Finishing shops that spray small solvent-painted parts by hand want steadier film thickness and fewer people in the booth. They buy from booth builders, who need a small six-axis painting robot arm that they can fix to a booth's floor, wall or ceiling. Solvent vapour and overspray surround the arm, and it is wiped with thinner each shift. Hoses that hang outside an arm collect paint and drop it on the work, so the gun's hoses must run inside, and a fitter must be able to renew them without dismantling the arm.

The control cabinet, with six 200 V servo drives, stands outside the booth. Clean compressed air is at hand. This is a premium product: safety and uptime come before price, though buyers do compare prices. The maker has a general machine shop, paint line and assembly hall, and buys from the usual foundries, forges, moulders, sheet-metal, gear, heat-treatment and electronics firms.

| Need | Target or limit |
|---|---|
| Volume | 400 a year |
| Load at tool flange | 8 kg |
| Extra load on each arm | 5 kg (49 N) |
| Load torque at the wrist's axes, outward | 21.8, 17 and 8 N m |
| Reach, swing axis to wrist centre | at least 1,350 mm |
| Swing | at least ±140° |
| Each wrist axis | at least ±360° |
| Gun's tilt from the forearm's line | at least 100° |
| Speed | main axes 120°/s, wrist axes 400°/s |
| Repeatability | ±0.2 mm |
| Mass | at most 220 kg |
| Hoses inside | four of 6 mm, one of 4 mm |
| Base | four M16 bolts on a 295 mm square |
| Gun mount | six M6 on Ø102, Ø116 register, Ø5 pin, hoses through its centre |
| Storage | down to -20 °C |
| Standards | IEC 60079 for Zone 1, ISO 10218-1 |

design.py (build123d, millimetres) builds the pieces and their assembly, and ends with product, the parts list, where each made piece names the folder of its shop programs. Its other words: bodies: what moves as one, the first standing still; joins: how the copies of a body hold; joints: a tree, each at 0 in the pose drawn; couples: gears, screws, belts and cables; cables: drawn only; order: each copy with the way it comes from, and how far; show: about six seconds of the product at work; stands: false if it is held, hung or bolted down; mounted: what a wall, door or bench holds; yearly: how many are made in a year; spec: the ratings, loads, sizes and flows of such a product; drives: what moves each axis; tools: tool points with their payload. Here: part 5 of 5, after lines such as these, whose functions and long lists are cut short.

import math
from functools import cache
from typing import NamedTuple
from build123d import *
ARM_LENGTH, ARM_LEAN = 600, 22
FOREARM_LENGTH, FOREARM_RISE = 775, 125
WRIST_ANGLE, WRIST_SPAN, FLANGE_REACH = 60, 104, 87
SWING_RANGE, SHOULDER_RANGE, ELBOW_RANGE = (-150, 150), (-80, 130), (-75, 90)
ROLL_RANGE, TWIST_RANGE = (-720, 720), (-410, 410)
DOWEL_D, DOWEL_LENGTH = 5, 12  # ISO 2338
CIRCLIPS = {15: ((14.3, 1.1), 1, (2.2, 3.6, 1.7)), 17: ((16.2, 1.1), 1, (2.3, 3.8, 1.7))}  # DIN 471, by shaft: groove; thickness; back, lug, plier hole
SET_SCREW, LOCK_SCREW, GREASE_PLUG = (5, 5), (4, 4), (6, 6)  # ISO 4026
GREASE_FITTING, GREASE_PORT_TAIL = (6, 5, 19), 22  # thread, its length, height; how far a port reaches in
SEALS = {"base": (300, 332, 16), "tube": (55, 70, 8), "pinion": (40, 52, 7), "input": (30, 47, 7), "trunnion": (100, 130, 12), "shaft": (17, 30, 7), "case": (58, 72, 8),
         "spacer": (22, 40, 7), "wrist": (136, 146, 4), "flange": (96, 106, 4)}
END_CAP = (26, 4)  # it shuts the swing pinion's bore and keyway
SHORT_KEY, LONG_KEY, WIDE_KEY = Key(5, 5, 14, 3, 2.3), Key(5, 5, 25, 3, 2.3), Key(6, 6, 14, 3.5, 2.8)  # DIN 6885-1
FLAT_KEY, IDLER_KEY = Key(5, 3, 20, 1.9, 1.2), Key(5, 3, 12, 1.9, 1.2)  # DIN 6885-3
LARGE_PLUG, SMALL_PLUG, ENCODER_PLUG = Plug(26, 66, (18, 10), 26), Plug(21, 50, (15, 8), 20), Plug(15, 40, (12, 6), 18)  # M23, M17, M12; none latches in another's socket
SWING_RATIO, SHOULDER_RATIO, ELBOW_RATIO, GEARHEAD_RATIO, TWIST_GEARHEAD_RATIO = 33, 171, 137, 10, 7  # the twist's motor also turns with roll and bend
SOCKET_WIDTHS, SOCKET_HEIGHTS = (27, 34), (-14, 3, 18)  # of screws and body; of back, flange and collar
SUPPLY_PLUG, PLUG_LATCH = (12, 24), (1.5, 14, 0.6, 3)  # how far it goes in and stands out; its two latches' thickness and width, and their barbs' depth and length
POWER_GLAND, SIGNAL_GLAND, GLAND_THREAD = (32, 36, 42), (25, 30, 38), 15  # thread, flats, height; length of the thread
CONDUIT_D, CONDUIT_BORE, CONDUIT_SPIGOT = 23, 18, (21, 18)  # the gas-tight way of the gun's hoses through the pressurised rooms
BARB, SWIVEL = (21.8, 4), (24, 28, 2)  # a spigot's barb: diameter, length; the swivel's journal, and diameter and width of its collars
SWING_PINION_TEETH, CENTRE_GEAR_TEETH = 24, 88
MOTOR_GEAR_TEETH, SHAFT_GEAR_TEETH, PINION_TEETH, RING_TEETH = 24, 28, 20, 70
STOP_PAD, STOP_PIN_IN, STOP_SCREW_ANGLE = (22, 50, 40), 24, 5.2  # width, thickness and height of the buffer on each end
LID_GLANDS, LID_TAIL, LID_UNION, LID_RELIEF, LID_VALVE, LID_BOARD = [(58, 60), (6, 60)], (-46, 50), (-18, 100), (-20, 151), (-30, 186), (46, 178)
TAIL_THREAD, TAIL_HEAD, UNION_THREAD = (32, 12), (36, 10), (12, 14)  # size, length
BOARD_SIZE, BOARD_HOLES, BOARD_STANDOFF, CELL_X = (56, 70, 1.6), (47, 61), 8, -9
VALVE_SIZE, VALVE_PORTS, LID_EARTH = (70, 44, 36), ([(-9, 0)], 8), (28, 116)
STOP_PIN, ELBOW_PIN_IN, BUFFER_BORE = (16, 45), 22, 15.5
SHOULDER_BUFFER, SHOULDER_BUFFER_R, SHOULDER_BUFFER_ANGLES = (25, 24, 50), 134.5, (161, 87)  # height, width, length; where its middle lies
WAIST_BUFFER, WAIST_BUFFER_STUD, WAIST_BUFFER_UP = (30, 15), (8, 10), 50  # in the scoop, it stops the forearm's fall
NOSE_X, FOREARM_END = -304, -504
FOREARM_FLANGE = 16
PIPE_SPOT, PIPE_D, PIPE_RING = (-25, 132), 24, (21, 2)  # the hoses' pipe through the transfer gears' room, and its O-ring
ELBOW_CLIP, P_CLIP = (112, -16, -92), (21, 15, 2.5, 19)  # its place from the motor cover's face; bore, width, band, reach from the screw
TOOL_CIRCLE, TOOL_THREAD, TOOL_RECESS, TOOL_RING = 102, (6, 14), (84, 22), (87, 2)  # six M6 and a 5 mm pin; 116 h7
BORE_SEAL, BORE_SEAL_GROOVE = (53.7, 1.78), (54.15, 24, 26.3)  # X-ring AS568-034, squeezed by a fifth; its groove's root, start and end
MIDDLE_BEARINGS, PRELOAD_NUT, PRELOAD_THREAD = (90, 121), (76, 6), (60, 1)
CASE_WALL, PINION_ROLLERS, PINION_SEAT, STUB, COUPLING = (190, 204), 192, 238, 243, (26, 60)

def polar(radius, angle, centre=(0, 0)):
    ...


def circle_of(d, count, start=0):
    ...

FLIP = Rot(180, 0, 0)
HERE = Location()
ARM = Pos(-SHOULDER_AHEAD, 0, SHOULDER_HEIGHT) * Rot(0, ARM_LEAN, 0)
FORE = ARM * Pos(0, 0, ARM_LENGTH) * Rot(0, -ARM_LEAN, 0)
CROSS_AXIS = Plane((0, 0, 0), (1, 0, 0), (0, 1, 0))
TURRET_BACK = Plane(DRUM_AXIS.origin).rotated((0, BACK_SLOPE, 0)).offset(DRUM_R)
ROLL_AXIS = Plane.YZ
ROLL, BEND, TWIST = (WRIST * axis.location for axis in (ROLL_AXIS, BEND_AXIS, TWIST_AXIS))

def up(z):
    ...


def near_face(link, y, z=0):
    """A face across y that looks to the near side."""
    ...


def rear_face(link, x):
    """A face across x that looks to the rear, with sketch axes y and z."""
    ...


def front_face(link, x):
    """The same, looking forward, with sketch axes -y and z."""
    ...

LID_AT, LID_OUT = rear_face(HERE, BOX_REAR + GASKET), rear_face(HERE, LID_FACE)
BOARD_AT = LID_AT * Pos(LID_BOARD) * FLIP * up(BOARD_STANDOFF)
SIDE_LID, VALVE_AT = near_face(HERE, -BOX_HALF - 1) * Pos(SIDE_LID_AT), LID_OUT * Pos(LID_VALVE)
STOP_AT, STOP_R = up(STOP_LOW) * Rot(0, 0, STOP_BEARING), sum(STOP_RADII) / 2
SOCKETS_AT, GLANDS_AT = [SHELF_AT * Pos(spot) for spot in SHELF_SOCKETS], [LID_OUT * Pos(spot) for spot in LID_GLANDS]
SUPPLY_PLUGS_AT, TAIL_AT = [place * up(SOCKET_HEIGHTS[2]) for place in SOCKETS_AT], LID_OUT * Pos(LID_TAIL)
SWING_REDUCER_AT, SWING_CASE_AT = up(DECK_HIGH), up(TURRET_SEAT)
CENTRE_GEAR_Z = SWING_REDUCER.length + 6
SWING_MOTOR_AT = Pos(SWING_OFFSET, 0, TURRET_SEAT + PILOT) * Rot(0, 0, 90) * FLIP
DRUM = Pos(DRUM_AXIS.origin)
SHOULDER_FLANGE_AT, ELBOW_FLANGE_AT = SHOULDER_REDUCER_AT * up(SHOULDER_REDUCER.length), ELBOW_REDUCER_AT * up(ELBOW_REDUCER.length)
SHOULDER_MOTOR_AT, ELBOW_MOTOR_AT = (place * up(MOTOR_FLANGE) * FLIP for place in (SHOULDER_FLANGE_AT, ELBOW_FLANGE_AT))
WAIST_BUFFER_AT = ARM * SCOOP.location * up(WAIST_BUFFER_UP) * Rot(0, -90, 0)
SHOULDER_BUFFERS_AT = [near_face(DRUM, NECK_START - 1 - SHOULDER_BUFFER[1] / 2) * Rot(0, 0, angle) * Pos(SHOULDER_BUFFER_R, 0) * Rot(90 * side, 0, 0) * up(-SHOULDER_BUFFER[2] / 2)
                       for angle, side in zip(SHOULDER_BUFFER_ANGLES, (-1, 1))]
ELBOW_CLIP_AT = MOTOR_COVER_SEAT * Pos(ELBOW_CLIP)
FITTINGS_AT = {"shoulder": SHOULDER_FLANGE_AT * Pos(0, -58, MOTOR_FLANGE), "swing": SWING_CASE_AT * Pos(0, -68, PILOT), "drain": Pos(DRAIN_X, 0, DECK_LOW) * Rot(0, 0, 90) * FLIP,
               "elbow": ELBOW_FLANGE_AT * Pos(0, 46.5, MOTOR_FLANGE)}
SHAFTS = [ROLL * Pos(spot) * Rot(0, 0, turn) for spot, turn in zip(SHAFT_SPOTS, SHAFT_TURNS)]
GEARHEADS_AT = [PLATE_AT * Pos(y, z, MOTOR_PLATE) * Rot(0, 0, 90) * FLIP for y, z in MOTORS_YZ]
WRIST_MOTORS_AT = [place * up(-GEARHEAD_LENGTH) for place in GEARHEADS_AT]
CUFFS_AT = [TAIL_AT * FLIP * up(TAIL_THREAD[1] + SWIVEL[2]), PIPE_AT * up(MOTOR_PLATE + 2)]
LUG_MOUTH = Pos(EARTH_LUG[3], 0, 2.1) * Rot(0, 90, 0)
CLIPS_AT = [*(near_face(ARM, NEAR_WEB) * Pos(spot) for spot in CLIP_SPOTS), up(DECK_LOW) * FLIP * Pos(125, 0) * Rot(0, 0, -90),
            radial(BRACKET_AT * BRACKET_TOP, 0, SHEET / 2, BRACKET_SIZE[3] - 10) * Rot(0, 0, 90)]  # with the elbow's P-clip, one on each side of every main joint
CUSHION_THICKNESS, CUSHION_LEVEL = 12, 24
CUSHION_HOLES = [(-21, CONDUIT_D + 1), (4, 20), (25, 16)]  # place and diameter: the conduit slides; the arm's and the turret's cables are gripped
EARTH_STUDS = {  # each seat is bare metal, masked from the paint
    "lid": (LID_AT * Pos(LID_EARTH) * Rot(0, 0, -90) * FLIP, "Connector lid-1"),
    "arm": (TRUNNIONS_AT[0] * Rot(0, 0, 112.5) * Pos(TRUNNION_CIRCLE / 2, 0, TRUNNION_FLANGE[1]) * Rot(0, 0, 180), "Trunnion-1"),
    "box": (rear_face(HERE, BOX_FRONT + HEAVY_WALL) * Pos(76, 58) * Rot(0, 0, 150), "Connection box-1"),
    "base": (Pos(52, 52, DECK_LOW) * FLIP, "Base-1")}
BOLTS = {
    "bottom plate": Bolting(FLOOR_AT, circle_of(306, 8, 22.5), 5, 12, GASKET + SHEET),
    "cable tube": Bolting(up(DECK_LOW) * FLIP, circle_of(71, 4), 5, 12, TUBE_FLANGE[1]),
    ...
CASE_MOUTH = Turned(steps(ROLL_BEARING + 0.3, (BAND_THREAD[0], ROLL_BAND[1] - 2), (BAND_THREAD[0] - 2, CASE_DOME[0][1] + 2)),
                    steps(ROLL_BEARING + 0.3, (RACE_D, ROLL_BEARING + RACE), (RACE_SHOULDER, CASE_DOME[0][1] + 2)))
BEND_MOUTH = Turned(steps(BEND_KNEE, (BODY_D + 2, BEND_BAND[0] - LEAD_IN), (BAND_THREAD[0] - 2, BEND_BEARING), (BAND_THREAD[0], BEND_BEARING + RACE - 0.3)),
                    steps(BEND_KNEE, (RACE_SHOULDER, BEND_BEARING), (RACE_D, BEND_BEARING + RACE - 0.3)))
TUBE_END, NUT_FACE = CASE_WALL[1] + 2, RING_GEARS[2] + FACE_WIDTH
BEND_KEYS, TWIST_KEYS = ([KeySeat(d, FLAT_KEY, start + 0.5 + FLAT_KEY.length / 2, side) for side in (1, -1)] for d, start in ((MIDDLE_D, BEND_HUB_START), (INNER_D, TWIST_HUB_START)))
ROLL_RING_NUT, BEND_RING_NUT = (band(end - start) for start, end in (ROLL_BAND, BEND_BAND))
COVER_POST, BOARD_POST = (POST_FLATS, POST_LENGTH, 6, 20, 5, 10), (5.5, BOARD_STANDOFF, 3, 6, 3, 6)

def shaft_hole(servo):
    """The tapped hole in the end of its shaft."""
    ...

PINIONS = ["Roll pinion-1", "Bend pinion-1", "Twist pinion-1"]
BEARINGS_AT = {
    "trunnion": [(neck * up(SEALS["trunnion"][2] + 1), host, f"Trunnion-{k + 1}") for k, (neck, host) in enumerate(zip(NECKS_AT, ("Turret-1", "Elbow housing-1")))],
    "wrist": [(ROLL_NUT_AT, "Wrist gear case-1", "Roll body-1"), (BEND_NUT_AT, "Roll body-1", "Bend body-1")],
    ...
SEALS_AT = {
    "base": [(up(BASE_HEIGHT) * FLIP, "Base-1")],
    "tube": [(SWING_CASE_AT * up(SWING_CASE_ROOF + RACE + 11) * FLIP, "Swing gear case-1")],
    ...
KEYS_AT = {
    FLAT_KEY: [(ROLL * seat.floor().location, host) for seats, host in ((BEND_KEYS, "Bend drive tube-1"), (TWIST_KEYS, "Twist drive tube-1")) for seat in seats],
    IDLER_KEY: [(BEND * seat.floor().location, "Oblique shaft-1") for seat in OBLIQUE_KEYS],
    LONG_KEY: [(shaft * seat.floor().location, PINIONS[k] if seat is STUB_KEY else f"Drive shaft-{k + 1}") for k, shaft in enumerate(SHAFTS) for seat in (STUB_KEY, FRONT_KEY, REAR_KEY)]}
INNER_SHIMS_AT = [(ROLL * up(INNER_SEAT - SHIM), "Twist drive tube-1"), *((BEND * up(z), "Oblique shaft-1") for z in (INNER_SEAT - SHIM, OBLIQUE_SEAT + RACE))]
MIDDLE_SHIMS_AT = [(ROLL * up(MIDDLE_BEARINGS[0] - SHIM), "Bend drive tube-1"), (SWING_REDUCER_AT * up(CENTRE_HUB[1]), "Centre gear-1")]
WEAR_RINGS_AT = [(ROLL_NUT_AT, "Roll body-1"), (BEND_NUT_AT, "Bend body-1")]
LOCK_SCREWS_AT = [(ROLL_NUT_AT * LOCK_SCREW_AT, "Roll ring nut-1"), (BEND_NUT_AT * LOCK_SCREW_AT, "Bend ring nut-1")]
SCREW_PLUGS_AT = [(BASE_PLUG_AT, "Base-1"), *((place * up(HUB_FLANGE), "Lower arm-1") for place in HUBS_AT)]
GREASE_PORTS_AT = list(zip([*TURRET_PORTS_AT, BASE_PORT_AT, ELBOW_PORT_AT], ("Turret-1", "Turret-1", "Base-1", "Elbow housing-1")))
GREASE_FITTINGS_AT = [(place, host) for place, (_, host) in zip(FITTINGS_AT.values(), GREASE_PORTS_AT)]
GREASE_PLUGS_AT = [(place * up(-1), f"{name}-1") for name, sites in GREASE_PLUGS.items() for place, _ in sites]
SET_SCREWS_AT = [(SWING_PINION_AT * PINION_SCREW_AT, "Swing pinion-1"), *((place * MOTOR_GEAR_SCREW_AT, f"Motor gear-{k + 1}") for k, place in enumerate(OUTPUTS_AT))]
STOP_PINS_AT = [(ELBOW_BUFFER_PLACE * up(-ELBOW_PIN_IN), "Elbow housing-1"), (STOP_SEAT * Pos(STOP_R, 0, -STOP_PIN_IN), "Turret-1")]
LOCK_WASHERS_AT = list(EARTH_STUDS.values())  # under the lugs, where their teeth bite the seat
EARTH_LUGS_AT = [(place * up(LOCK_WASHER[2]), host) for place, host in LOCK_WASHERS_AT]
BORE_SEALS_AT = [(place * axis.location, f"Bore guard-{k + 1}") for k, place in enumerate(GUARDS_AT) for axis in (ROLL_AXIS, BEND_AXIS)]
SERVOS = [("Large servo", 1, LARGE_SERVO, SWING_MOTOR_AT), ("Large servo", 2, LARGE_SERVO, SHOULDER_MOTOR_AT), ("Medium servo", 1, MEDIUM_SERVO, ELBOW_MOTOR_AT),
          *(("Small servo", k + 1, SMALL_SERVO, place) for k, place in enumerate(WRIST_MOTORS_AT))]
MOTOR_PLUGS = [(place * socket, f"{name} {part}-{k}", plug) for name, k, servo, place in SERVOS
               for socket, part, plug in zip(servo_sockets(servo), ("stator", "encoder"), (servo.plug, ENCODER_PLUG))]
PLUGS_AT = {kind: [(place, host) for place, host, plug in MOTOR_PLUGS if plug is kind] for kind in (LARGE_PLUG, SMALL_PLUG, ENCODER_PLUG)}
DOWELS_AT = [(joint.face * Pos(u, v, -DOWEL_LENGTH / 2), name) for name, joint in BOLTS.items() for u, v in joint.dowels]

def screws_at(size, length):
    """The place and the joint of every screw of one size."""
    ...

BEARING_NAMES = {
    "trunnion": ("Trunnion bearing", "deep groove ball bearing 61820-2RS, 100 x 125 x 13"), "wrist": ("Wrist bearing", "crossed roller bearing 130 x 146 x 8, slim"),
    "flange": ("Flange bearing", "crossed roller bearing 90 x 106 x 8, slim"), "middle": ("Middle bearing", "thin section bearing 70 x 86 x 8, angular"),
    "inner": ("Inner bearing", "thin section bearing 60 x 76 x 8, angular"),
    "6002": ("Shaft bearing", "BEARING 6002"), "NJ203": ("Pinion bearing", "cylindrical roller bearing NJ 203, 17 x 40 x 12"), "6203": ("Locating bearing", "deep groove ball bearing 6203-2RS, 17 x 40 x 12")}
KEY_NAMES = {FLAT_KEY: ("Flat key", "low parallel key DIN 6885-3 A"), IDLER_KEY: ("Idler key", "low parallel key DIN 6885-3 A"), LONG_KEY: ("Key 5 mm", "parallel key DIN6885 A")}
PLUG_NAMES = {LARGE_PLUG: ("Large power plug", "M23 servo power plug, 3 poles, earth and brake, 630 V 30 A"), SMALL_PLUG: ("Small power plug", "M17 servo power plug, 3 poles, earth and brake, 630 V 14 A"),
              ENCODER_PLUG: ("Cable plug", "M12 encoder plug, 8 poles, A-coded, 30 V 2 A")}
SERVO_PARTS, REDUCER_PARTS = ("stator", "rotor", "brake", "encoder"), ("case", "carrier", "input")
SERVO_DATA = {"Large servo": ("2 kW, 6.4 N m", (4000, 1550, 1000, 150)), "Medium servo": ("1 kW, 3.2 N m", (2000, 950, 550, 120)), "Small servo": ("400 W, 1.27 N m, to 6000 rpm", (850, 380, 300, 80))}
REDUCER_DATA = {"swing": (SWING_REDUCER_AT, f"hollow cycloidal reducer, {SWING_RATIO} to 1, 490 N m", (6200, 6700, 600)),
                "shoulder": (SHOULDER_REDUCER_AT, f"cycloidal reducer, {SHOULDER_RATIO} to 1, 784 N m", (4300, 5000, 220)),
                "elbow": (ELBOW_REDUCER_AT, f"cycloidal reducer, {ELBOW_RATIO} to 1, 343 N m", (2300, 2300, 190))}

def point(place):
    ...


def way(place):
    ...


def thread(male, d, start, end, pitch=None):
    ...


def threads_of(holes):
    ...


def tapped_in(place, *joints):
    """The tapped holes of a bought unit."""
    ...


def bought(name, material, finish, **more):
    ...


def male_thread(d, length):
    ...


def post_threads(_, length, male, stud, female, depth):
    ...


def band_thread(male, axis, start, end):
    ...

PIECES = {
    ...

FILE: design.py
    **{f"Cap screw M{joint.size}x{joint.length}": {"bought": f"ISO4762 M{joint.size}x{joint.length}"} for joint in BOLTS.values()},
    **{f"{name} {ring} ring": bought(sold, "bearing steel", "ground steel") for name, sold in BEARING_NAMES.values() for ring in ("outer", "inner")},
    **{f"{kind.capitalize()} seal": bought("rotary shaft seal {} x {} x {}, type A, fkm".format(*size), "rubber", "black rubber") for kind, size in SEALS.items()},
    **{f"{name} {part}": bought(f"AC servo motor 200 V {rating}, with 24 V brake, thermistor and 17-bit absolute encoder", material, finish, grams=grams)
       for name, (rating, masses) in SERVO_DATA.items()
       for part, grams, material, finish in zip(SERVO_PARTS, masses, ("steel", "steel", "steel", "plastic"), ("black paint", "steel", "dark grey paint", "red plastic"))},
    **{f"{joint.capitalize()} reducer {'sun' if (joint, part) == ('swing', 'input') else part}": bought(sold, "steel", "blackened steel", grams=grams, threads=tapped_in(place, f"{joint} {holes}"))
       for joint, (place, sold, masses) in REDUCER_DATA.items() for part, grams, holes in zip(REDUCER_PARTS, masses, ("flange", "carrier", ""))},
    **{f"{name} {part}": bought(f"planetary reducer, frame 60, {ratio} to 1, 40 N m, 3 arcmin, for 1500 N across its shaft", "steel", finish, grams=grams, threads=threads)
       for name, ratio, finish in (("Gearhead", GEARHEAD_RATIO, "steel"), ("Fast gearhead", TWIST_GEARHEAD_RATIO, "blackened steel"))
       for part, grams, threads in (("case", 650, tapped_in(GEARHEADS_AT[0], "gearhead 0", "wrist motor 0")), ("output", 300, []), ("input", 110, []))},
    **{name: bought("{} {} x {} x {}, steel C45".format(sold, *key), "steel", "steel") for key, (name, sold) in KEY_NAMES.items()},
    **{name: bought(sold, "plastic", "black plastic") for name, sold in PLUG_NAMES.values()},
    **{f"Circlip {d} mm": bought(f"shaft circlip DIN 471 {d} x {thickness}", "spring steel", "blackened steel", flexible=True) for d, (_, thickness, _) in CIRCLIPS.items()},
    "Dowel": {"bought": f"ISO2338 {DOWEL_D}x{DOWEL_LENGTH}"},
    "Set screw": {"bought": "ISO4026 M{}x{}".format(*SET_SCREW)},
    "End cap": bought("sealing end cap {} x {}, fkm on a steel cup".format(*END_CAP), "rubber", "black rubber"),
    "Grease plug": {"bought": "ISO4026 M{}x{}".format(*GREASE_PLUG)},
    "Lock screw": bought("brass-tipped set screw M{} x {}".format(*LOCK_SCREW), "stainless steel", "stainless steel", threads=male_thread(*LOCK_SCREW)),
    "Carrier washer": {"bought": "ISO7089 M12"},
    "Stop pin": bought("hardened dowel pin ISO 8734 {} m6 x {}".format(*STOP_PIN), "bearing steel", "ground steel"),
    "Earth lug": bought("crimp ring terminal M4, bare, 1.5-2.5 mm2", "copper, tinned", "tin"),
    "Lock washer": bought("toothed lock washer DIN 6798 A M4", "spring steel", "zinc steel"),
    "Screw plug": bought("screw plug M10 with collar and seal", "steel", "zinc steel", threads=male_thread(10, 8)),
    "Grease port": bought("bulkhead grease port M10 with sealed plug, for 6 mm tube", "steel", "zinc steel", threads=male_thread(10, 8)),
    "Grease fitting": bought("push-in grease fitting M6 for 6 mm tube", "brass", "nickel", threads=male_thread(*GREASE_FITTING[:2])),
    "Cover post": bought("hexagon standoff M6 male, M5 female, 50 long", "steel", "zinc steel", threads=post_threads(*COVER_POST)),
    "Board standoff": bought("hexagon standoff M3 x 8, male and female", "brass", "brass", threads=post_threads(*BOARD_POST)),
    **{f"Power {half}": bought(f"modular panel {half} with snap latches, size 16 B, 500 V, 6 poles 40 A, 20 poles 16 A, 8 poles 10 A and earth", "plastic", "grey plastic", grams=120) for half in ("socket", "plug")},
    **{f"Signal {half}": bought(f"panel {half} with snap latches, size 10 B, 42 poles, 250 V 10 A", "plastic", "grey plastic", grams=70) for half in ("socket", "plug")},
    **{f"{name} gland": bought(f"brass barrier cable gland M{size[0]} x 1.5, Ex db eb IIC, IP66, with cable clamp", "brass", "nickel", threads=male_thread(size[0], GLAND_THREAD))
       for name, size in (("Power", POWER_GLAND), ("Signal", SIGNAL_GLAND))},
    "Hose union": bought("push-in bulkhead union M12 for 6 mm hose", "stainless steel", "stainless steel", threads=male_thread(*UNION_THREAD)),
    **{name: bought("bulkhead swivel hose tail M32 x 1.5, barbed, 18 mm bore, with fkm seal", "stainless steel", "stainless steel", threads=threads)
       for name, threads in (("Hose tail", male_thread(*TAIL_THREAD)), ("Hose swivel", []))},
    "Conduit cuff": bought("cuff of convoluted antistatic PTFE conduit 23 x 19, with ear clamp", "plastic", "black plastic", flexible=True),
    "Relief valve": bought("relief valve M12, 0.1 bar, with spark arrester", "stainless steel", "stainless steel", threads=male_thread(*UNION_THREAD)),
    "Purge valve": bought("purge exhaust valve 24 V 1 W with pressure switch and push-pull M12 socket, intrinsically safe, Ex ia", "aluminium", "black paint", grams=260),
    "P-clip": bought("rubber-lined P-clip DIN 3016 {} x {}".format(*P_CLIP), "steel", "zinc steel"),
    "Wear sleeve": bought("wear sleeve 296 x 300 x 22 for a shaft seal, hardened and ground", "steel", "ground steel"),
    "Bore seal": bought("X-ring {} x {}, fkm".format(*BORE_SEAL), "rubber", "black rubber"),
    "Swing buffer": bought("polyurethane buffer pad {} x {} x {}, curved to a radius of {:g}, 95 Shore A".format(*STOP_PAD, STOP_R), "rubber", "grey rubber"),
    "Earth washer": bought("earth clamp washer M6", "steel", "blackened steel"),
    "Shoulder buffer": bought("polyurethane block buffer {} x {} x {} with a steel bush for M6, 95 Shore A".format(*SHOULDER_BUFFER), "rubber", "#e6e2d0 plastic"),
    "Waist buffer": bought("polyurethane buffer 30 x 15 with M8 stud, 90 Shore A", "rubber", "#e6e2d0 plastic", threads=male_thread(*WAIST_BUFFER_STUD)),
    "Elbow buffer": bought("polyurethane buffer cap 28 x 26 for a 16 mm pin, 90 Shore A", "rubber", "#d9c078 plastic"),
    "Pipe ring": {"bought": "ORING {}x{}".format(*PIPE_RING)},
    "Tool ring": {"bought": "ORING {}x{}".format(*TOOL_RING)}}
for name, _, servo, _ in SERVOS:
    PIECES[f"{name} rotor"]["threads"] = threads_of(shaft_hole(servo))
for name, male, start in (("Twist drive tube", True, NUT_FACE + 1), ("Preload nut", False, NUT_FACE)):
    PIECES[name]["threads"] = [thread(male, PRELOAD_THREAD[0], up(start + PRELOAD_NUT[1]), up(start), PRELOAD_THREAD[1])]
PIECES["Wrist gear case"]["threads"] = band_thread(True, ROLL_AXIS, CASE_MOUTH.outside[0][1], CASE_MOUTH.outside[1][1])
PIECES["Roll body"]["threads"] = band_thread(True, Plane.XY, BEND_MOUTH.outside[-1][1], BEND_MOUTH.outside[-2][1])
PIECES["Roll ring nut"]["threads"], PIECES["Bend ring nut"]["threads"] = (band_thread(False, Plane.XY, nut.section.inside[-1][1], nut.section.inside[-2][1]) for nut in (ROLL_RING_NUT, BEND_RING_NUT))


def copies(name, *numbers):
    return [f"{name}-{k}" for k in numbers]


def firsts(*names):
    return [f"{name}-1" for name in names]


def with_hosts(name, sites):
    return [(f"{name}-{k + 1}", host) for k, (_, host) in enumerate(sites)]


def screws(*joints):
    sizes = [(joint, BOLTS[joint].size, BOLTS[joint].length) for joint in joints]
    return [f"Cap screw M{size}x{length}-{k + 1}" for joint, size, length in sizes for k, (_, name) in enumerate(screws_at(size, length)) if name == joint]


def dowels(*joints):
    return [f"Dowel-{k + 1}" for k, (_, name) in enumerate(DOWELS_AT) if name in joints]


def fasteners(*starts):
    """The screws and dowels of all joints whose names start so."""
    joints = [name for name in BOLTS if name.startswith(starts)]
    return screws(*joints) + dowels(*joints)


def rings(kind, k):
    return [f"{BEARING_NAMES[kind][0]} {ring} ring-{k}" for ring in ("outer", "inner")]


def gearhead_part(part, k):
    """A part of the gearhead of roll (1), bend (2) or twist (3)."""
    return f"Gearhead {part}-{k}" if k < 3 else f"Fast gearhead {part}-1"


def servo_parts(axis, parts=SERVO_PARTS):
    name, k, _, _ = SERVOS[axis - 1]
    return [f"{name} {part}-{k}" for part in parts]


# ---- Bodies and joins
STILL = ("stator", "brake", "encoder")
WRIST_AXES = ("roll", "bend", "twist")
BODIES = {
    "base": ["Base-1"],
    "turret": [*firsts("Turret", "Turret cover", "Turret gasket", "Swing gear case", "Swing reducer case", "Shoulder reducer case", "Shoulder motor flange", "Swing stop", "Wear sleeve", "Harness bracket"),
               *servo_parts(1, STILL), *servo_parts(2, STILL), *copies("Shoulder buffer", 1, 2), *copies("Swing buffer", 1, 2), "Harness guide-1", "Harness clip-4", "Harness cushion-4",
               *fasteners("swing reducer", "swing motor", "swing case", "swing stop", "turret", "clip 3", "shoulder reducer", "shoulder flange", "shoulder motor", "shoulder buffer")],
    "lower arm": [*firsts("Lower arm", "Shoulder side cover", "Elbow side cover", "Shoulder side gasket", "Elbow side gasket", "Shoulder hub cover", "Elbow hub cover", "Shoulder hub plate",
                          "Elbow hub plate", "Shoulder reducer carrier", "Elbow reducer carrier", "Waist cover", "Waist gasket", "Waist buffer", "Shoulder stop"),
                  *copies("Trunnion", 1, 2), *copies("Cover post", 1, 2, 3, 4), *copies("Harness clip", 1, 2), *copies("Harness cushion", 1, 2),
                  *fasteners("arm earth", "shoulder carrier", "shoulder hub", "shoulder stop", "elbow carrier", "elbow hub", "trunnion", "cover", "far cover", "clip 0", "clip 1", "waist")],

    "forearm": [*firsts("Elbow housing", "Motor cover", "Motor cover gasket", "Elbow reducer case", "Elbow motor flange", "Elbow buffer", "Wrist motor plate", "Forearm", "Wrist gear case",
                        "Bearing retainer", "Roll ring nut", "Hose pipe", "Pipe ring", "P-clip"), "Conduit cuff-2", *copies("Gearhead case", 1, 2), "Fast gearhead case-1",
                *(part for axis in (3, 4, 5, 6) for part in servo_parts(axis, STILL)),
                *fasteners("elbow reducer", "elbow flange", "elbow motor", "elbow clip", "motor", "gearhead", "wrist motor", "forearm", "retainer")],
    "roll body": [*firsts("Roll body", "Roll gear tube", "Bend ring nut", "Bore guard"), *fasteners("roll gear")],
    "bend body": [*firsts("Bend body", "Bend gear", "Bend shim", "Bearing clamp"), "Bore guard-2", *fasteners("bend gear", "clamp ring")],
    "flange": [*firsts("Tool flange", "Twist gear", "Twist shim", "Twist sleeve", "Seal ring", "Tool ring"), *fasteners("tool flange")],
    "centre gear": firsts("Centre gear", "Swing reducer sun"),
    "swing rotor": firsts("Large servo rotor", "Swing pinion", "End cap"),
    "shoulder rotor": ["Large servo rotor-2", "Shoulder reducer input-1", *screws("shoulder input")],
    "elbow rotor": [*firsts("Medium servo rotor", "Elbow reducer input"), *screws("elbow input")],
    "bend tube": firsts("Bend drive tube", "Bend ring gear"),
    "twist tube": firsts("Twist drive tube", "Twist ring gear", "Roll sleeve", "Preload nut"),
    "oblique shaft": firsts("Oblique shaft", "Oblique gear", "Oblique spacer", "Bend sleeve"),
    **{f"{axis} {part}": [name if name[-1].isdigit() else f"{name}-{k + 1}" for name in names] for k, axis in enumerate(WRIST_AXES)
       for part, names in (("shaft", [PINIONS[k], "Pinion spacer", "Shaft coupling", "Drive shaft", "Shaft gear", "Circlip 15 mm", "Circlip 17 mm"]),
                           ("gearhead", [gearhead_part("output", k + 1), "Motor gear"]), ("rotor", ["Small servo rotor", gearhead_part("input", k + 1)]))}}
SEATED = [  # a small part, and the piece that it is pressed into or onto
    *(pair for kind, sites in BEARINGS_AT.items() for k, (_, *hosts) in enumerate(sites) for pair in zip(rings(kind, k + 1), hosts)),
    *((f"{kind.capitalize()} seal-{k + 1}", host) for kind, sites in SEALS_AT.items() for k, (_, host) in enumerate(sites)),
    *with_hosts("Stop pin", STOP_PINS_AT), *with_hosts("Wear ring", WEAR_RINGS_AT),
    *(pair for kind, sites in PLUGS_AT.items() for pair in with_hosts(PLUG_NAMES[kind][0], sites))]  # a plug latches in its socket
DOWEL_HOSTS = {"swing case": "Turret-1", "shoulder hub": "Lower arm-1", "elbow hub": "Lower arm-1", "motor plate": "Elbow housing-1", "forearm root": "Elbow housing-1",
               "forearm tip": "Wrist gear case-1", "roll gear": "Roll body-1", "bend gear": "Bend body-1", "tool flange": "Twist gear-1"}
SITES = {"Flat key": KEYS_AT[FLAT_KEY], "Key 5 mm": KEYS_AT[LONG_KEY], "Screw plug": SCREW_PLUGS_AT, "Grease port": GREASE_PORTS_AT, "Grease fitting": GREASE_FITTINGS_AT, "Grease plug": GREASE_PLUGS_AT,
         "Set screw": SET_SCREWS_AT, "Lock screw": LOCK_SCREWS_AT, "Earth lug": EARTH_LUGS_AT, "Lock washer": LOCK_WASHERS_AT, "Inner shim": INNER_SHIMS_AT, "Bore seal": BORE_SEALS_AT,
         "Middle shim": MIDDLE_SHIMS_AT, "Idler key": KEYS_AT[IDLER_KEY]}
CARRIED = [pair for name, sites in SITES.items() for pair in with_hosts(name, sites)]
BODIES = {body: members + [copy for copy, host in SEATED + CARRIED if host in members] for body, members in BODIES.items()}
PRESSED = [*SEATED, *((pin, host) for joint, host in DOWEL_HOSTS.items() for pin in dowels(joint)),
           firsts("Elbow buffer", "Stop pin"), firsts("Centre gear", "Swing reducer sun"), firsts("Oblique shaft", "Oblique gear"),
           firsts("Roll sleeve", "Twist drive tube"), firsts("Bend sleeve", "Oblique shaft"), firsts("Twist sleeve", "Twist gear"),
           firsts("Wear sleeve", "Turret"), firsts("Seal ring", "Twist gear"), firsts("Hose pipe", "Wrist motor plate"), firsts("End cap", "Swing pinion"), *zip(copies("Pinion spacer", 1, 2, 3), PINIONS),
           *((shaft, f"Shaft coupling-{k}") for k, pinion in enumerate(PINIONS, 1) for shaft in (pinion, f"Drive shaft-{k}")),
           *(BODIES[f"{axis} rotor"] for axis in WRIST_AXES),  # the gearhead's own clamping hub grips the motor's shaft
           firsts("Tool ring", "Tool flange")]  # grease keeps the O-ring in its recess until the tool squeezes it
JOINS = [*([*pair, "press"] for pair in PRESSED), *([f"Harness cushion-{k}", f"Harness clip-{k}", "glue"] for k in (1, 2, 3, 4)), *([f"Swing buffer-{k}", "Swing stop-1", "glue"] for k in (1, 2)),
         *([f"{name} side gasket-1", f"{name} side cover-1", "glue"] for name in ("Shoulder", "Elbow")), *([f"{name} plug-1", f"{name} socket-1", "snap"] for name in ("Power", "Signal")),
         ["Conduit cuff-1", "Hose swivel-1", "crimp"], ["Conduit cuff-2", "Hose pipe-1", "crimp"]]  # pincers close each cuff's ear clamp behind the barb


# ---- Joints and drives
def hinge(name, on, moves, place, limits=None, pose=0):
    return {"name": name, "type": "hinge", "on": on, "moves": moves, "at": point(place), "axis": way(place), **({"range": [end - pose for end in limits]} if limits else {})}


def couple(follows, drive, ratio, follower, driver, **more):
    return {"follows": follows, "drive": drive, "ratio": ratio, "between": [follower, driver], **more}


JOINTS = [
    hinge("swing", "base", "turret", SWING_REDUCER_AT, SWING_RANGE),
    hinge("shoulder", "turret", "lower arm", near_face(DRUM, 0), SHOULDER_RANGE, -ARM_LEAN),
    hinge("elbow", "lower arm", "forearm", near_face(FORE, 0) * FLIP, ELBOW_RANGE, -ARM_LEAN),
    hinge("roll", "forearm", "roll body", ROLL, ROLL_RANGE),
    hinge("bend", "roll body", "bend body", BEND, ROLL_RANGE),
    hinge("twist", "bend body", "flange", TWIST, TWIST_RANGE),
    *(hinge(name, on, name, place) for name, on, place in [
        ("centre gear", "turret", SWING_REDUCER_AT * up(CENTRE_GEAR_Z)), ("swing rotor", "turret", SWING_MOTOR_AT * FLIP), ("shoulder rotor", "turret", SHOULDER_FLANGE_AT),
        ("elbow rotor", "forearm", ELBOW_MOTOR_AT), ("bend tube", "roll body", ROLL), ("twist tube", "bend tube", ROLL), ("oblique shaft", "bend body", BEND),
        *((f"{axis} {part}", "forearm", place) for k, axis in enumerate(WRIST_AXES)
          for part, place in (("shaft", SHAFTS[k] * up(STUB)), ("gearhead", GEARHEADS_AT[k] * FLIP), ("rotor", WRIST_MOTORS_AT[k] * FLIP)))])]
# The wrist is a differential, and each of its couples holds with the other two axes still. Against the forearm, the bend's ring gear also turns with the roll,
# and the twist's with roll and bend; the controller adds these turns to motors 5 and 6, and holds their sum under 6000 rpm
COUPLES = [
    couple("centre gear", "swing", -SWING_RATIO, "Swing reducer sun-1", "Swing reducer carrier-1", unit=True),
    couple("swing rotor", "centre gear", -CENTRE_GEAR_TEETH / SWING_PINION_TEETH, "Swing pinion-1", "Centre gear-1"),
    couple("shoulder rotor", "shoulder", SHOULDER_RATIO, "Shoulder reducer input-1", "Shoulder reducer carrier-1", unit=True),
    couple("elbow rotor", "elbow", -ELBOW_RATIO, "Elbow reducer input-1", "Elbow reducer carrier-1", unit=True),
    couple("bend tube", "bend", -1, "Bend drive tube-1", "Bend gear-1"),
    couple("oblique shaft", "twist", 1, "Oblique gear-1", "Twist gear-1"),
    couple("twist tube", "oblique shaft", -1, "Twist drive tube-1", "Oblique shaft-1"),
    *(link for k, (axis, tube, gear) in enumerate(zip(WRIST_AXES, ("roll", "bend tube", "twist tube"), firsts("Roll gear tube", "Bend ring gear", "Twist ring gear")), 1) for link in (
        couple(f"{axis} shaft", tube, -RING_TEETH / PINION_TEETH, PINIONS[k - 1], gear),
        couple(f"{axis} gearhead", f"{axis} shaft", -SHAFT_GEAR_TEETH / MOTOR_GEAR_TEETH, f"Motor gear-{k}", f"Shaft gear-{k}"),
        couple(f"{axis} rotor", f"{axis} gearhead", TWIST_GEARHEAD_RATIO if axis == "twist" else GEARHEAD_RATIO, gearhead_part("input", k), gearhead_part("output", k), unit=True)))]
# Rated torques are those of the reducers (axes 1 to 3) and of the wrist's teeth; peaks are the drives' current limits. On a wall the controller narrows the swing to 30 degrees each way.
# It always keeps the wrist within 1240 mm of the shoulder, measured level, so that the load at rest stays under the shoulder's rated torque.
DRIVES = [{"joint": joint, "by": servo_parts(axis, ("stator", "rotor")), "rated": rated, "peak": peak, "speed": speed, "brake": True, **({"with": other} if other else {})}
          for axis, (joint, rated, peak, speed, other) in enumerate([("swing", 490, 1225, 150, None), ("shoulder", 784, 1550, 150, None), ("elbow", 343, 850, 150, None),
                                                                     ("roll", 40, 64, 450, None), ("bend", 40, 64, 450, "roll"), ("twist", 25, 40, 550, "bend")], 1)]  # the twist's motor turns with the roll too


# ---- Order of assembly
def put(names, place=None, travel=60):
    """A step: the copies come in against the z of that place."""
    return {"put": [names] if isinstance(names, str) else list(names), **({"from": way(place), "travel": travel} if place else {})}


def group(name, place, travel, *moves):
    """What is built aside, and the step that brings it in."""
    return [{"group": name, "steps": list(moves)}, put(f"@{name}", place, travel)]


def lower(names, *moves):
    """A step into the elbow housing, down through its open top."""
    return {"put": list(names), "path": [*moves, [0, 0, 240]]}


def bolt(*joints, travel=2):
    return [put(screws(joint), BOLTS[joint].face, BOLTS[joint].length + travel) for joint in joints]


def bolt_in_pockets(joint):
    """The forearm's screws are laid into their pockets from the side."""
    back = list(Vector(way(BOLTS[joint].face)) * (BOLTS[joint].length + 2))
    return [{"put": [screw], "path": [back, [0, math.copysign(80, place.position.Y), 0]]} for screw, place in zip(screws(joint), BOLTS[joint].places())]


def dowel(joint):
    return put(dowels(joint), BOLTS[joint].face, DOWEL_LENGTH)


def fit(name, *numbers, travel=8):
    """Small parts, each along its own axis."""
    return [put(f"{name}-{k}", SITES[name][k - 1][0], travel) for k in numbers]


def plug_in(hosts, *way_out):
    """The plugs of those units, each brought in by the points of that way, from the last to the first."""
    moves = []
    for kind, sites in PLUGS_AT.items():
        for k, (place, host) in enumerate(sites):
            stops = [place.position, (place * up(LARGE_PLUG.nose[1] + 4)).position, *(stop.position for stop in way_out)]
            if host.startswith(hosts):
                moves.append({"put": [f"{PLUG_NAMES[kind][0]}-{k + 1}"], "path": [list(b - a) for a, b in zip(stops, stops[1:])]})
    return moves


def covered(joint, *names, travel=2):
    return [*(put(f"{name}-1", BOLTS[joint].face) for name in names), *bolt(joint, travel=travel)]


def clip(k):
    return [*group(f"clip {k}", CLIPS_AT[k - 1], 80, put(f"Harness clip-{k}"), put(f"Harness cushion-{k}", CLIPS_AT[k - 1] * FLIP)), *bolt(f"clip {k - 1}")]


def earthed(name):
    k = list(EARTH_STUDS).index(name) + 1
    return [*fit("Lock washer", k, travel=70), *fit("Earth lug", k, travel=70), *bolt(f"{name} earth")]


def guard_unit(k, place):
    return group(f"guard {k}", place, 60, put(f"Bore guard-{k}"), *fit("Bore seal", 2 * k - 1, 2 * k))


NEAR, FAR, REAR, FRONT = near_face(HERE, 0), near_face(HERE, 0) * FLIP, rear_face(HERE, 0), front_face(HERE, 0)


def arm_drive(joint, axis):
    """Drive, hub plate and trunnion of shoulder or elbow, all fitted through the cheeks."""
    name, k = joint.capitalize(), axis - 1
    return [*group(f"{joint} drive", FAR, 320, put(firsts(*(f"{name} reducer {part}" for part in REDUCER_PARTS))), put(f"{name} motor flange-1", NEAR), *bolt(f"{joint} flange"),
                   put(f"Input seal-{k}", NEAR), put(servo_parts(axis), NEAR), *bolt(f"{joint} motor", f"{joint} input"), *fit("Grease fitting", list(FITTINGS_AT).index(joint) + 1)),
            *bolt(f"{joint} reducer"), dowel(f"{joint} hub"), put(f"{name} hub plate-1", FAR), *bolt(f"{joint} carrier", f"{joint} hub"), *fit("Screw plug", axis, travel=12),
            put(f"Trunnion-{k}", NEAR, 90), *bolt(f"trunnion {k - 1}"), put(copies("Cover post", 2 * k - 1, 2 * k), NEAR), *clip(k)]


def pinion_unit(k):
    return group(f"pinion unit {k}", REAR, 150, put(PINIONS[k - 1]), put(rings("NJ203", k), REAR, 90), put(f"Pinion spacer-{k}", REAR, 80), put(f"Spacer seal-{k}", REAR),
                 put(rings("6203", k), REAR), put(f"Circlip 17 mm-{k}", REAR), *fit("Key 5 mm", 3 * k - 2))


def shaft_unit(k):
    return group(f"shaft unit {k}", REAR, 60, put(f"Drive shaft-{k}"), *fit("Key 5 mm", 3 * k - 1), put(f"Shaft coupling-{k}", FRONT))


THREE = (1, 2, 3)
TURRET_WAYS = {"stator-1": [(20, 70, 300), (10, 30, 380)], "encoder-1": [(40, -52, 385), (20, 0, 410)], "stator-2": [(-50, 30, 450)], "encoder-2": [(-211, -51, 510), (-80, -51, 510), (-20, -50, 460)]}
TURRET_MOUTH, ELBOW_WAY = TURRET_BACK.location * Pos(110, 30, 40), [FORE * Pos(50, 0, 130), FORE * Pos(20, 0, 260)]
# The swing's sun and each drive tube take their first bearing on the bench, pressed by its inner ring; its outer ring then drops into a seat that is warmed to 80 C.
# A tube's second bearing follows under a sleeve that bears on both rings, with the tube's end on the anvil. So no press goes through the balls.
ORDER = [
    put("Base-1"), put("Base seal-1", HERE), put(firsts("Screw plug") + copies("Grease port", 3), FRONT),
    *group("turret", HERE, 220, put("Turret-1"), put("Wear sleeve-1", FLIP, 90), dowel("swing case"), put(rings("trunnion", 1), NEAR), put("Trunnion seal-1", NEAR), put(copies("Grease port", 1, 2), NEAR),
           *(put(f"Shoulder buffer-{k + 1}", place, 40) for k, place in enumerate(SHOULDER_BUFFERS_AT)), *bolt("shoulder buffer 0", "shoulder buffer 1", travel=SHOULDER_BUFFER[2]),
           put("Stop pin-2", FLIP), *group("swing stop", FLIP, 60, put("Swing stop-1"), put(copies("Swing buffer", 1, 2), FLIP)), *bolt("swing stop"),
           *group("swing drive", FLIP, 200, put("Swing gear case-1"), put("Tube seal-1", FLIP, 90),
                  *group("swing reducer", FLIP, 80, put(firsts("Swing reducer case", "Swing reducer carrier", "Swing reducer sun")), put("Centre gear-1", HERE), *fit("Middle shim", 2, travel=20),
                         put(rings("middle", 1), HERE)), *bolt("swing reducer"),
                  *covered("turret guide", "Harness guide"), *covered("turret bracket", "Harness bracket"), *clip(4), *fit("Grease fitting", 2), put("Pinion seal-1", HERE),
                  *group("swing motor", HERE, 180, put(servo_parts(1)), put("Swing pinion-1", FLIP), *fit("Set screw", 1), put("End cap-1", FLIP)), *bolt("swing motor")),
           *bolt("swing case")),
    put(copies("Carrier washer", *range(1, 9)), FLIP), *bolt("swing carrier"), put("Cable tube-1", FLIP, 220), *bolt("cable tube"), *fit("Grease fitting", 3, travel=70), *earthed("base"), *clip(3),
    *covered("bottom plate", "Bottom gasket", "Bottom plate"), *covered("box", "Box gasket", "Connection box"), *earthed("box"),
    *group("socket shelf", REAR, 130, put("Socket shelf-1"), put(firsts("Power socket", "Signal socket"), HERE), *bolt("power socket", "signal socket")), *bolt("shelf"),
    {"put": firsts("Power plug", "Signal plug"), "path": [[0, 0, SUPPLY_PLUG[0] + 4], [120, 0, 0]]}, put("Lid gasket-1", REAR),
    *group("connector lid", REAR, 60, put("Connector lid-1"), put([*firsts("Power gland", "Signal gland", "Hose union", "Relief valve"), *copies("Hood rail", 1, 2)], REAR),
           put(firsts("Hose tail", "Hose swivel"), REAR), put("Conduit cuff-1", FRONT), *covered("valve", "Valve gasket", "Purge valve"), *bolt("rails"), *earthed("lid"),
           put(copies("Board standoff", 1, 2, 3, 4), FRONT), *covered("board", "Battery board")),
    *bolt("lid"), put("Valve hood-1", REAR, 120), *bolt("hood 0", "hood 1"), *covered("side lid", "Side lid gasket", "Side lid"), *covered("earth", "Earth washer"),
    put("Lower arm-1", ARM, 360), put("Waist buffer-1", WAIST_BUFFER_AT, 20),
    {**put("Shoulder stop-1", FRONT, 120), "turn": {"at": point(DRUM), "axis": way(FAR), "angle": 55}}, *bolt("shoulder stop"),
    *arm_drive("shoulder", 2), *earthed("arm"),
    *(step for part, stops in TURRET_WAYS.items() for step in plug_in(f"Large servo {part}", *map(Pos, stops), TURRET_MOUTH)), *covered("turret cover", "Turret gasket", "Turret cover"),
    *group("elbow housing", ARM, 360, put("Elbow housing-1"), put(rings("trunnion", 2), NEAR), put("Trunnion seal-2", NEAR), put("Stop pin-1", NEAR), put("Elbow buffer-1", NEAR),
           dowel("forearm root"), lower(dowels("motor plate"), [20, 0, 0], [150, 0, 0]),
           lower(["P-clip-1"], [-30, 0, 30]), lower(screws("elbow clip"), list(Vector(way(ELBOW_CLIP_AT)) * 40), [-50, 0, 20]),
           group("wrist reducers", None, 0, put("Wrist motor plate-1"), put("Hose pipe-1", REAR, 110), put("Pipe ring-1", FRONT, 20), put("Conduit cuff-2", REAR),
                 *(step for k in THREE for step in (put([gearhead_part(part, k) for part in ("case", "output", "input")], REAR), *bolt(f"gearhead {k - 1}"))),
                 *(step for k in THREE for step in (put(f"Motor gear-{k}", FRONT), *fit("Set screw", k + 1))))[0],
           lower(["@wrist reducers"], [170, 0, 0]), lower(screws("motor plate"), [170, 0, 0]),
           *(step for k in THREE for step in (lower(servo_parts(3 + k), [40, 0, 0]), lower(screws(f"wrist motor {k - 1}"), [150, 0, 0]))), put("Grease port-4", FAR)),
    *arm_drive("elbow", 3), *plug_in("Medium", *ELBOW_WAY), *plug_in("Small"),
    *group("forearm", FRONT, 80, put("Wrist gear case-1"), put("Case seal-1", REAR, 90), *(step for k in THREE for step in pinion_unit(k)), *covered("retainer", "Bearing retainer"),
           dowel("forearm tip"), *(step for k in THREE for step in shaft_unit(k)), *group("forearm tube", REAR, 280, put("Forearm-1"), put(copies("Shaft seal", *THREE), REAR)),
           *bolt_in_pockets("forearm tip"), *(put(rings("6002", k), REAR, 70) for k in THREE), *fit("Key 5 mm", 3, 6, 9), put(copies("Shaft gear", *THREE), REAR), put(copies("Circlip 15 mm", *THREE), REAR)),
    *bolt_in_pockets("forearm root"),
    *group("wrist", FRONT, 130, put("Roll body-1"), put("Wear ring-1", REAR), *group("roll band", REAR, 60, put("Roll ring nut-1"), put("Wrist seal-1", FRONT)), put(rings("wrist", 1), REAR), dowel("roll gear"),
           *group("drive tubes", REAR, 120, put("Roll gear tube-1"),
                  *group("bend tube", FRONT, 80, put("Bend drive tube-1"), put("Middle shim-1", REAR, 80), put(rings("middle", 2), REAR, 80)), put(rings("middle", 3), REAR),
                  *({"put": [f"Flat key-{k}"], "path": [[0, 4 * seat.side, 0], [40, 0, 0]]} for k, seat in enumerate(BEND_KEYS, 1)), put("Bend ring gear-1", REAR),
                  *group("twist tube", FRONT, 200, put("Twist drive tube-1"), *fit("Inner shim", 1, travel=200), put(rings("inner", 1), REAR, 200)), put(rings("inner", 2), REAR),
                  *fit("Flat key", 3, 4), put("Twist ring gear-1", REAR), put("Preload nut-1", REAR), put("Roll sleeve-1", FRONT, 200), *guard_unit(1, FRONT)),
           *bolt("roll gear"),
           *group("bend body", BEND, 60, put("Bend body-1"), put("Wear ring-2", BEND * FLIP), *group("bend band", BEND * FLIP, 60, put("Bend ring nut-1"), put("Wrist seal-2", BEND)),
                  put(rings("wrist", 2), BEND * FLIP), dowel("bend gear"), put("Bend shim-1", BEND * FLIP),
                  *group("bend gear", BEND * FLIP, 80, put("Bend gear-1"), put(rings("inner", 3), BEND * FLIP), put("Oblique spacer-1", BEND), put(rings("inner", 4), BEND),
                         *group("oblique shaft", BEND * FLIP, 80, put("Oblique shaft-1"), *fit("Inner shim", 2, travel=60)), *fit("Inner shim", 3, travel=60),
                         *fit("Idler key", 1, 2), put("Oblique gear-1", BEND), put("Bend sleeve-1", BEND, 80), *guard_unit(2, BEND)),
                  *bolt("bend gear"),
                  *group("twist gear", FRONT, 60, put("Twist gear-1"), put("Twist shim-1", FRONT), put(rings("flange", 1), FRONT), put("Seal ring-1", FRONT), put("Twist sleeve-1", REAR), dowel("tool flange")),
                  put("Bearing clamp-1", FRONT), *bolt("clamp ring"), put("Flange seal-1", FRONT), *covered("tool flange", "Tool flange"), put("Tool ring-1", FRONT))),
    *fit("Lock screw", 1, 2), *fit("Grease plug", *range(1, len(GREASE_PLUGS_AT) + 1), travel=12),
    *covered("motor cover", "Motor cover gasket", "Motor cover", travel=80), *covered("waist cover", "Waist gasket", "Waist cover"),
    *(step for k, name in enumerate(("Shoulder", "Elbow")) for step in (
        *group(f"side cover {k}", NEAR, 60, put(f"{name} side cover-1"), put(f"{name} side gasket-1", FAR)), *bolt(f"cover lugs {k}", f"cover posts {k}"), *covered(f"far cover {k}", f"{name} hub cover")))]


# ---- Cables and hoses
def on(body, link, *spots):
    return [(body, (link * Pos(spot)).position) for spot in spots]


def headed(stops):
    """Stops (body, point), each with the direction in which a springy line passes it; a stop that has one keeps it."""
    chords, ways = [b[1] - a[1] for a, b in zip(stops, stops[1:])], [(*stop, Vector())[2] for stop in stops]
    for _ in range(8):
        ahead, behind = ([(chord.normalized() * 3 - other) / chord.length for chord, other in zip(chords, others)] for others in (ways[1:], ways))
        ways = [(*stop, (a + b).normalized())[2] for stop, a, b in zip(stops, [*ahead, Vector()], [Vector(), *behind])]
    return [(*stop[:2], heading) for stop, heading in zip(stops, ways)]


def strand(route, lay):
    """One cable of the bundle that follows a route; lay: its place in the bundle's section."""
    side, stops = Vector(0, 1, 0), []
    for body, centre, heading in headed(route):
        side = (side - heading * side.dot(heading)).normalized()
        stops.append((body, centre + side * lay[0] + heading.cross(side) * lay[1], heading))
    return stops


def leaving(body, place, out=0):
    return body, (place * up(out)).position, Vector(way(place))


def entering(body, place, out=0):
    return leaving(body, place * up(out) * FLIP)


def in_clip(body, k, hole):
    return leaving(body, CLIPS_AT[k] * Pos(CUSHION_HOLES[hole][0], 0, CUSHION_LEVEL) * CROSS_AXIS.location)


def cable(d, finish, *stops):
    return {"d": d, "finish": finish, "through": [[body, list(at), list(heading)] for body, at, heading in headed(stops)]}


POWER, SIGNAL, EARTH, HOSE, CONDUIT = "orange rubber", "grey rubber", "green and yellow plastic", "white plastic", "black plastic"
EARTH_D, HOSE_D, ENCODER_D, LAY_R = 3.5, 6, 5, 7.5
# The conduit and two laced bundles run side by side. Each main joint twists the bundles between two clips, within the 360 degrees a metre of their robot cable;
# the conduit turns freely in every cushion and on its swivel.
CONDUIT_ROUTE = [
    *(leaving("base", CUFFS_AT[0], out) for out in (0, CONDUIT_SPIGOT[1])), *on("base", HERE, (170, -22, 42)), in_clip("base", 2, 0)[:2],
    *on("base", HERE, (51, -16, 26), (16, -11, 43), (-5, -7, 72)), *on("turret", HERE, (2, -12, 200), (-10, -23, 277)), in_clip("turret", 3, 0),
    *on("turret", HERE, (-109, -50, 409), (-148, -92, 433)), *on("lower arm", ARM, (1, -157, 34)), in_clip("lower arm", 0, 0),
    *on("lower arm", ARM, (-28, -140, 221), (-26, -118, 281), (9, -130, 363), (6, -152, 430)), in_clip("lower arm", 1, 0), *on("lower arm", ARM, (16, -159, 561)),
    *on("forearm", FORE, (11, -123, 8), (25, -74, 34), (37, -30, 103), (-20, -8, 167), (-128, -15, 154)), *(entering("forearm", CUFFS_AT[1], out) for out in (CONDUIT_SPIGOT[1], 0))]
ARM_ROUTE = [
    *on("base", HERE, (179, 6, 43)), in_clip("base", 2, 1)[:2], *on("base", HERE, (68, 7, 28), (24, 10, 29), (7, 12, 79)), *on("turret", HERE, (10, 8, 202), (-3, 2, 274)), in_clip("turret", 3, 1),
    *on("turret", HERE, (-85, -19, 435), (-130, -94, 448)), *on("lower arm", ARM, (32, -173, 20)), in_clip("lower arm", 0, 1),
    *on("lower arm", ARM, (1, -149, 205), (1, -103, 279), (33, -126, 360), (29, -155, 437)), in_clip("lower arm", 1, 1), *on("lower arm", ARM, (45, -179, 560)),
    *on("forearm", FORE, (28, -108, -3)), leaving("forearm", ELBOW_CLIP_AT * Pos(-P_CLIP[3], 0, P_CLIP[0] / 2 + P_CLIP[2]) * CROSS_AXIS.location)]
TURRET_ROUTE = [
    *on("base", HERE, (167, 37, 42)), in_clip("base", 2, 2)[:2], *on("base", HERE, (54, 39, 22), (7, 21, 26), (-9, 13, 82)), *on("turret", HERE, (-6, 14, 198), (-17, 14, 273)), in_clip("turret", 3, 2)]
WRIST_ROUTE = [leaving("forearm", front_face(FORE, NOSE_X - FOREARM_FLANGE) * Pos(-PIPE_SPOT[0], PIPE_SPOT[1])), *on("forearm", FORE, (-400, -12, 113), (-470, 0, 109), (-550, 0, 122), (-600, 0, FOREARM_RISE)),
               *on("roll body", ROLL, (0, 0, 80), (0, -3, 26)), *on("bend body", BEND, (0, -2, 30), (0, 2, 74)), *on("flange", TWIST, (0, -3, 26), (0, 0, 62))]
GUN_HOSES = [(4, (0, 0)), *((HOSE_D, lay) for lay in circle_of(10.6, 4))]  # trigger; paint, thinner, atomising air and fan air
MOTOR_LEADS = [  # each motor's power and encoder cable: diameter, place in its bundle, and the points that it passes after the last clip
    (8.5, (4.25, 0), [(-73, 35, 413), (-28, 84, 412), (50, 72, 384)]), (ENCODER_D, (0, -5.3), [(-64, 12, 402), (-20, -10, 410), (34, -81, 366), (64, -103, 349)]),
    (8.5, (-4.25, 0), [(-67, 6, 406), (-12, -49, 456), (-54, -77, 479)]), (ENCODER_D, (0, 5.3), [(-104, 8, 394), (-190, -10, 390), (-257, -40, 419), (-261, -49, 449)]),
    (7, (0, 0), [(64, 29, 34), (96, 26, 101), (58, 25, 134)]), (ENCODER_D, polar(LAY_R, 59), [(58, 13, 33), (59, 5, 73), (33, -13, 98)]),
    (6.5, polar(LAY_R, 155), [(72, 24, 32), (71, 5, 116), (16, 0, 138)]), (ENCODER_D, polar(LAY_R, -19), [(54, 22, 28), (60, 10, 80)]),
    (6.5, polar(LAY_R, 104), [(65, 17, 28), (74, -28, 104), (24, -60, 146)]), (ENCODER_D, polar(LAY_R, 20), [(53, 13, 36), (66, -27, 76), (58, -58, 108)]),
    (6.5, polar(LAY_R, 254), [(69, 31, 20), (76, 59, 97), (24, 62, 146)]), (ENCODER_D, polar(LAY_R, -58), [(54, 34, 14), (60, 57, 88)])]
PURGE_LAY, EARTH_LAY = polar(LAY_R, 205), (-4.2, 6.1)
SOCKET_BACKS = [place * up(SOCKET_HEIGHTS[0]) * FLIP for place in SOCKETS_AT]
MOTOR_POLES = ([(-7, -22), (2, -11), (-8, -9), (11, 26), (11, 18), (10, 9)], [(-6, -20), (-3, -15), (2, 11), (11, 15), (-10, 16), (3, 2)])  # on each socket's back
SUPPLY_TAILS = [  # the cores of the cabinet's two cables, from gland to plug: each bunch's diameter, their places, and the way
    (7, circle_of(8.4, 3, 30), on("base", HERE, (264, 65, 84), (274, 81, 139), (251, 67, 179), (233, 48, 177))),
    (6, circle_of(6.2, 2), on("base", HERE, (263, 2, 100), (280, -16, 158), (245, -39, 183)))]
EARTH_WIRES = [  # to the studs of lid, arm, box and base: the place on the power socket's back, and the way
    ((12, -27), on("base", HERE, (252, 12, 75), (286, 25, 81))),
    ((-12, -27), [*strand(TURRET_ROUTE, EARTH_LAY), *on("turret", HERE, (-98, -14, 408), (-132, -64, 447)), *on("lower arm", ARM, (-1, -148, -29))]),
    ((4, -27), on("base", HERE, (203, 50, 70))),
    ((-4, -27), on("base", HERE, (207, 61, 47), (172, 46, 36), (120, 46, 46)))]
GREASE_TUBES = [on("turret", HERE, (-54, -92, 312), (-96, -56, 328), (-152, 14, 380)), on("turret", HERE, (-24, -88, 270)), on("base", HERE, (-78, 0, 14), (-58, 0, 21)), on("forearm", FORE, (-83, 56, 15))]


def motor_cable(k):
    (d, lay, bends), (socket, _, plug) = MOTOR_LEADS[k], MOTOR_PLUGS[k]
    route, body, link = (TURRET_ROUTE, "turret", HERE) if k < 4 else (ARM_ROUTE, "forearm", FORE)
    poles = SOCKET_BACKS[k % 2] * Pos(MOTOR_POLES[k % 2][k // 2])
    return cable(d, (POWER, SIGNAL)[k % 2], leaving("base", poles), *strand(route, lay), *on(body, link, *bends), entering(body, socket, plug.length))


CABLES = [
    *map(motor_cable, range(len(MOTOR_LEADS))),
    *(cable(EARTH_D, EARTH, leaving("base", SOCKET_BACKS[0] * Pos(spot)), *stops, entering(stops[-1][0], lug * LUG_MOUTH)) for (spot, stops), (lug, _) in zip(EARTH_WIRES, EARTH_LUGS_AT)),
    cable(3, SIGNAL, leaving("base", BOARD_AT * Pos(20, 0), BOARD_SIZE[2]), *on("base", HERE, (272, 68, 162), (285, 47, 124), (280, -18, 103), (250, -40, 76)), entering("base", SOCKET_BACKS[1] * Pos(14, 8))),
    *(cable(d, finish, *strand([leaving("base", gland * FLIP, GLAND_THREAD), *stops, entering("base", plug, SUPPLY_PLUG[1])], lay))
      for (d, lays, stops), finish, gland, plug in zip(SUPPLY_TAILS, (POWER, SIGNAL), GLANDS_AT, SUPPLY_PLUGS_AT) for lay in lays),
    cable(HOSE_D, HOSE, leaving("base", LID_OUT * Pos(LID_UNION) * FLIP, UNION_THREAD[1]), *strand(ARM_ROUTE, PURGE_LAY), *on("forearm", FORE, (74, 10, 2))),
    cable(CONDUIT_D, CONDUIT, *CONDUIT_ROUTE),
    *(cable(d, HOSE, *strand([entering("base", TAIL_AT, TAIL_HEAD[1] + SWIVEL[2]), *CONDUIT_ROUTE, *WRIST_ROUTE], lay)) for d, lay in GUN_HOSES),
    *(cable(HOSE_D, HOSE, leaving(stops[0][0], port * FLIP, GREASE_PORT_TAIL), *stops, entering(stops[0][0], fitting, GREASE_FITTING[2]))
      for stops, (port, _), (fitting, _) in zip(GREASE_TUBES, GREASE_PORTS_AT, GREASE_FITTINGS_AT))]

product = {
    "name": "Six-axis painting robot with a hollow wrist",
    "yearly": 400,
    "pieces": PIECES,
    "bodies": BODIES,
    "joins": JOINS,
    "joints": JOINTS,
    "couples": COUPLES,
    "drives": DRIVES,
    "tools": [{"on": "Tool flange-1", "at": point(TWIST * up(FLANGE_REACH)), "payload_kg": 8}],

    # Supply, from the cabinet, whose stop buttons and door switch cut the drives and let the brakes close. Its power and signal cables come in by Ex glands, and their
    # plugs mate inside the purged box. Its purge relay keeps the 200 V, the brakes' 24 V and the 5 V off until five volumes of air have passed, and drops them with the pressure:
    #   three-phase 200 V from six drives behind a 30 A breaker, by 18 poles of the power socket and one unbroken cable to each motor:
    #     motors 1 and 2, 11 A (held to 25 peak), by 40 A poles, 4 x 1.5 mm2 and 30 A plugs; motor 3, 6 A (15), by 16 A poles, 4 x 0.75 and a 30 A plug;
    #     motors 4 and 5, 2.6 A (3.8), and motor 6, 2.1 A (3.4), by 16 A poles, 4 x 0.5 and 14 A plugs
    #   24 V 3 A from six brake outputs, by 12 more poles and a 0.25 mm2 pair in the same cables: 0.8 A to each large brake, 0.4 to the medium one, 0.3 to each small one
    #   5 V 1 A from the drives, by the signal socket and one cable to each of the six encoders, which also reports its motor's thermistor and so trips the drive
    #   3.6 V 0.1 mA from the cell on the battery board, held to 36 mA by its resistor, by its lead to the signal socket and no further out: the encoders' turn counts
    #   24 V 50 mA through an isolating barrier, by a cable of its own to the purge valve's socket outside the box: the valve, and its pressure switch to the purge relay
    #   earth, by the power socket: a wire each to the studs of lid, box, base and lower arm, and a core to each motor's frame
    # Purge air runs through its hose to the elbow housing, and back through the trunnions, the cable tube and the base to the valve; a fifth of it goes by the vents in
    # the turret's stem and the base's deck, past the test point. The relief valve guards these rooms.
    # The gun's hoses have no joint in the robot, and never enter these rooms: their conduit is open to the booth at the lid and at the wrist, and they are drawn through it.
    "cables": CABLES,
    "order": ORDER,
    "show": [
        {"move": {"swing": -45, "shoulder": 40, "elbow": 45, "roll": 75, "bend": -52, "twist": 30}, "seconds": 1.2},
        {"move": {"swing": 45, "roll": 105, "bend": 52, "twist": -30}, "seconds": 1.4},
        {"move": {"shoulder": 58, "elbow": 25}, "seconds": 0.5},
        {"move": {"swing": -45, "roll": 75, "bend": -52, "twist": 30}, "seconds": 1.4},
        {"move": {"swing": 0, "shoulder": 45, "elbow": 40, "roll": 230, "bend": -110, "twist": 400}, "seconds": 1.2},
        {"move": {"shoulder": 0, "elbow": 0, "roll": 0, "bend": 0, "twist": 0}, "seconds": 1.3}],
    "stands": False,
    "mounted": ["Base-1"],
    "spec": {"grams": 195000, "mates": [["Tool flange-1", f"PCD {TOOL_CIRCLE}"]],
             "loads": [*({"joint": joint, "newton_metres": load} for joint, load in zip(WRIST_AXES, (21.8, 17, 8))), *({"on": arm, "newtons": 49} for arm in firsts("Lower arm", "Forearm"))],
             "flows": [{"of": "air", "bar": 0.05, "in": point(LID_OUT * Pos(*LID_UNION, 16)), "out": point(VALVE_AT * Pos(*VALVE_PORTS[0][0], 10)), "bore": 4}]},
}
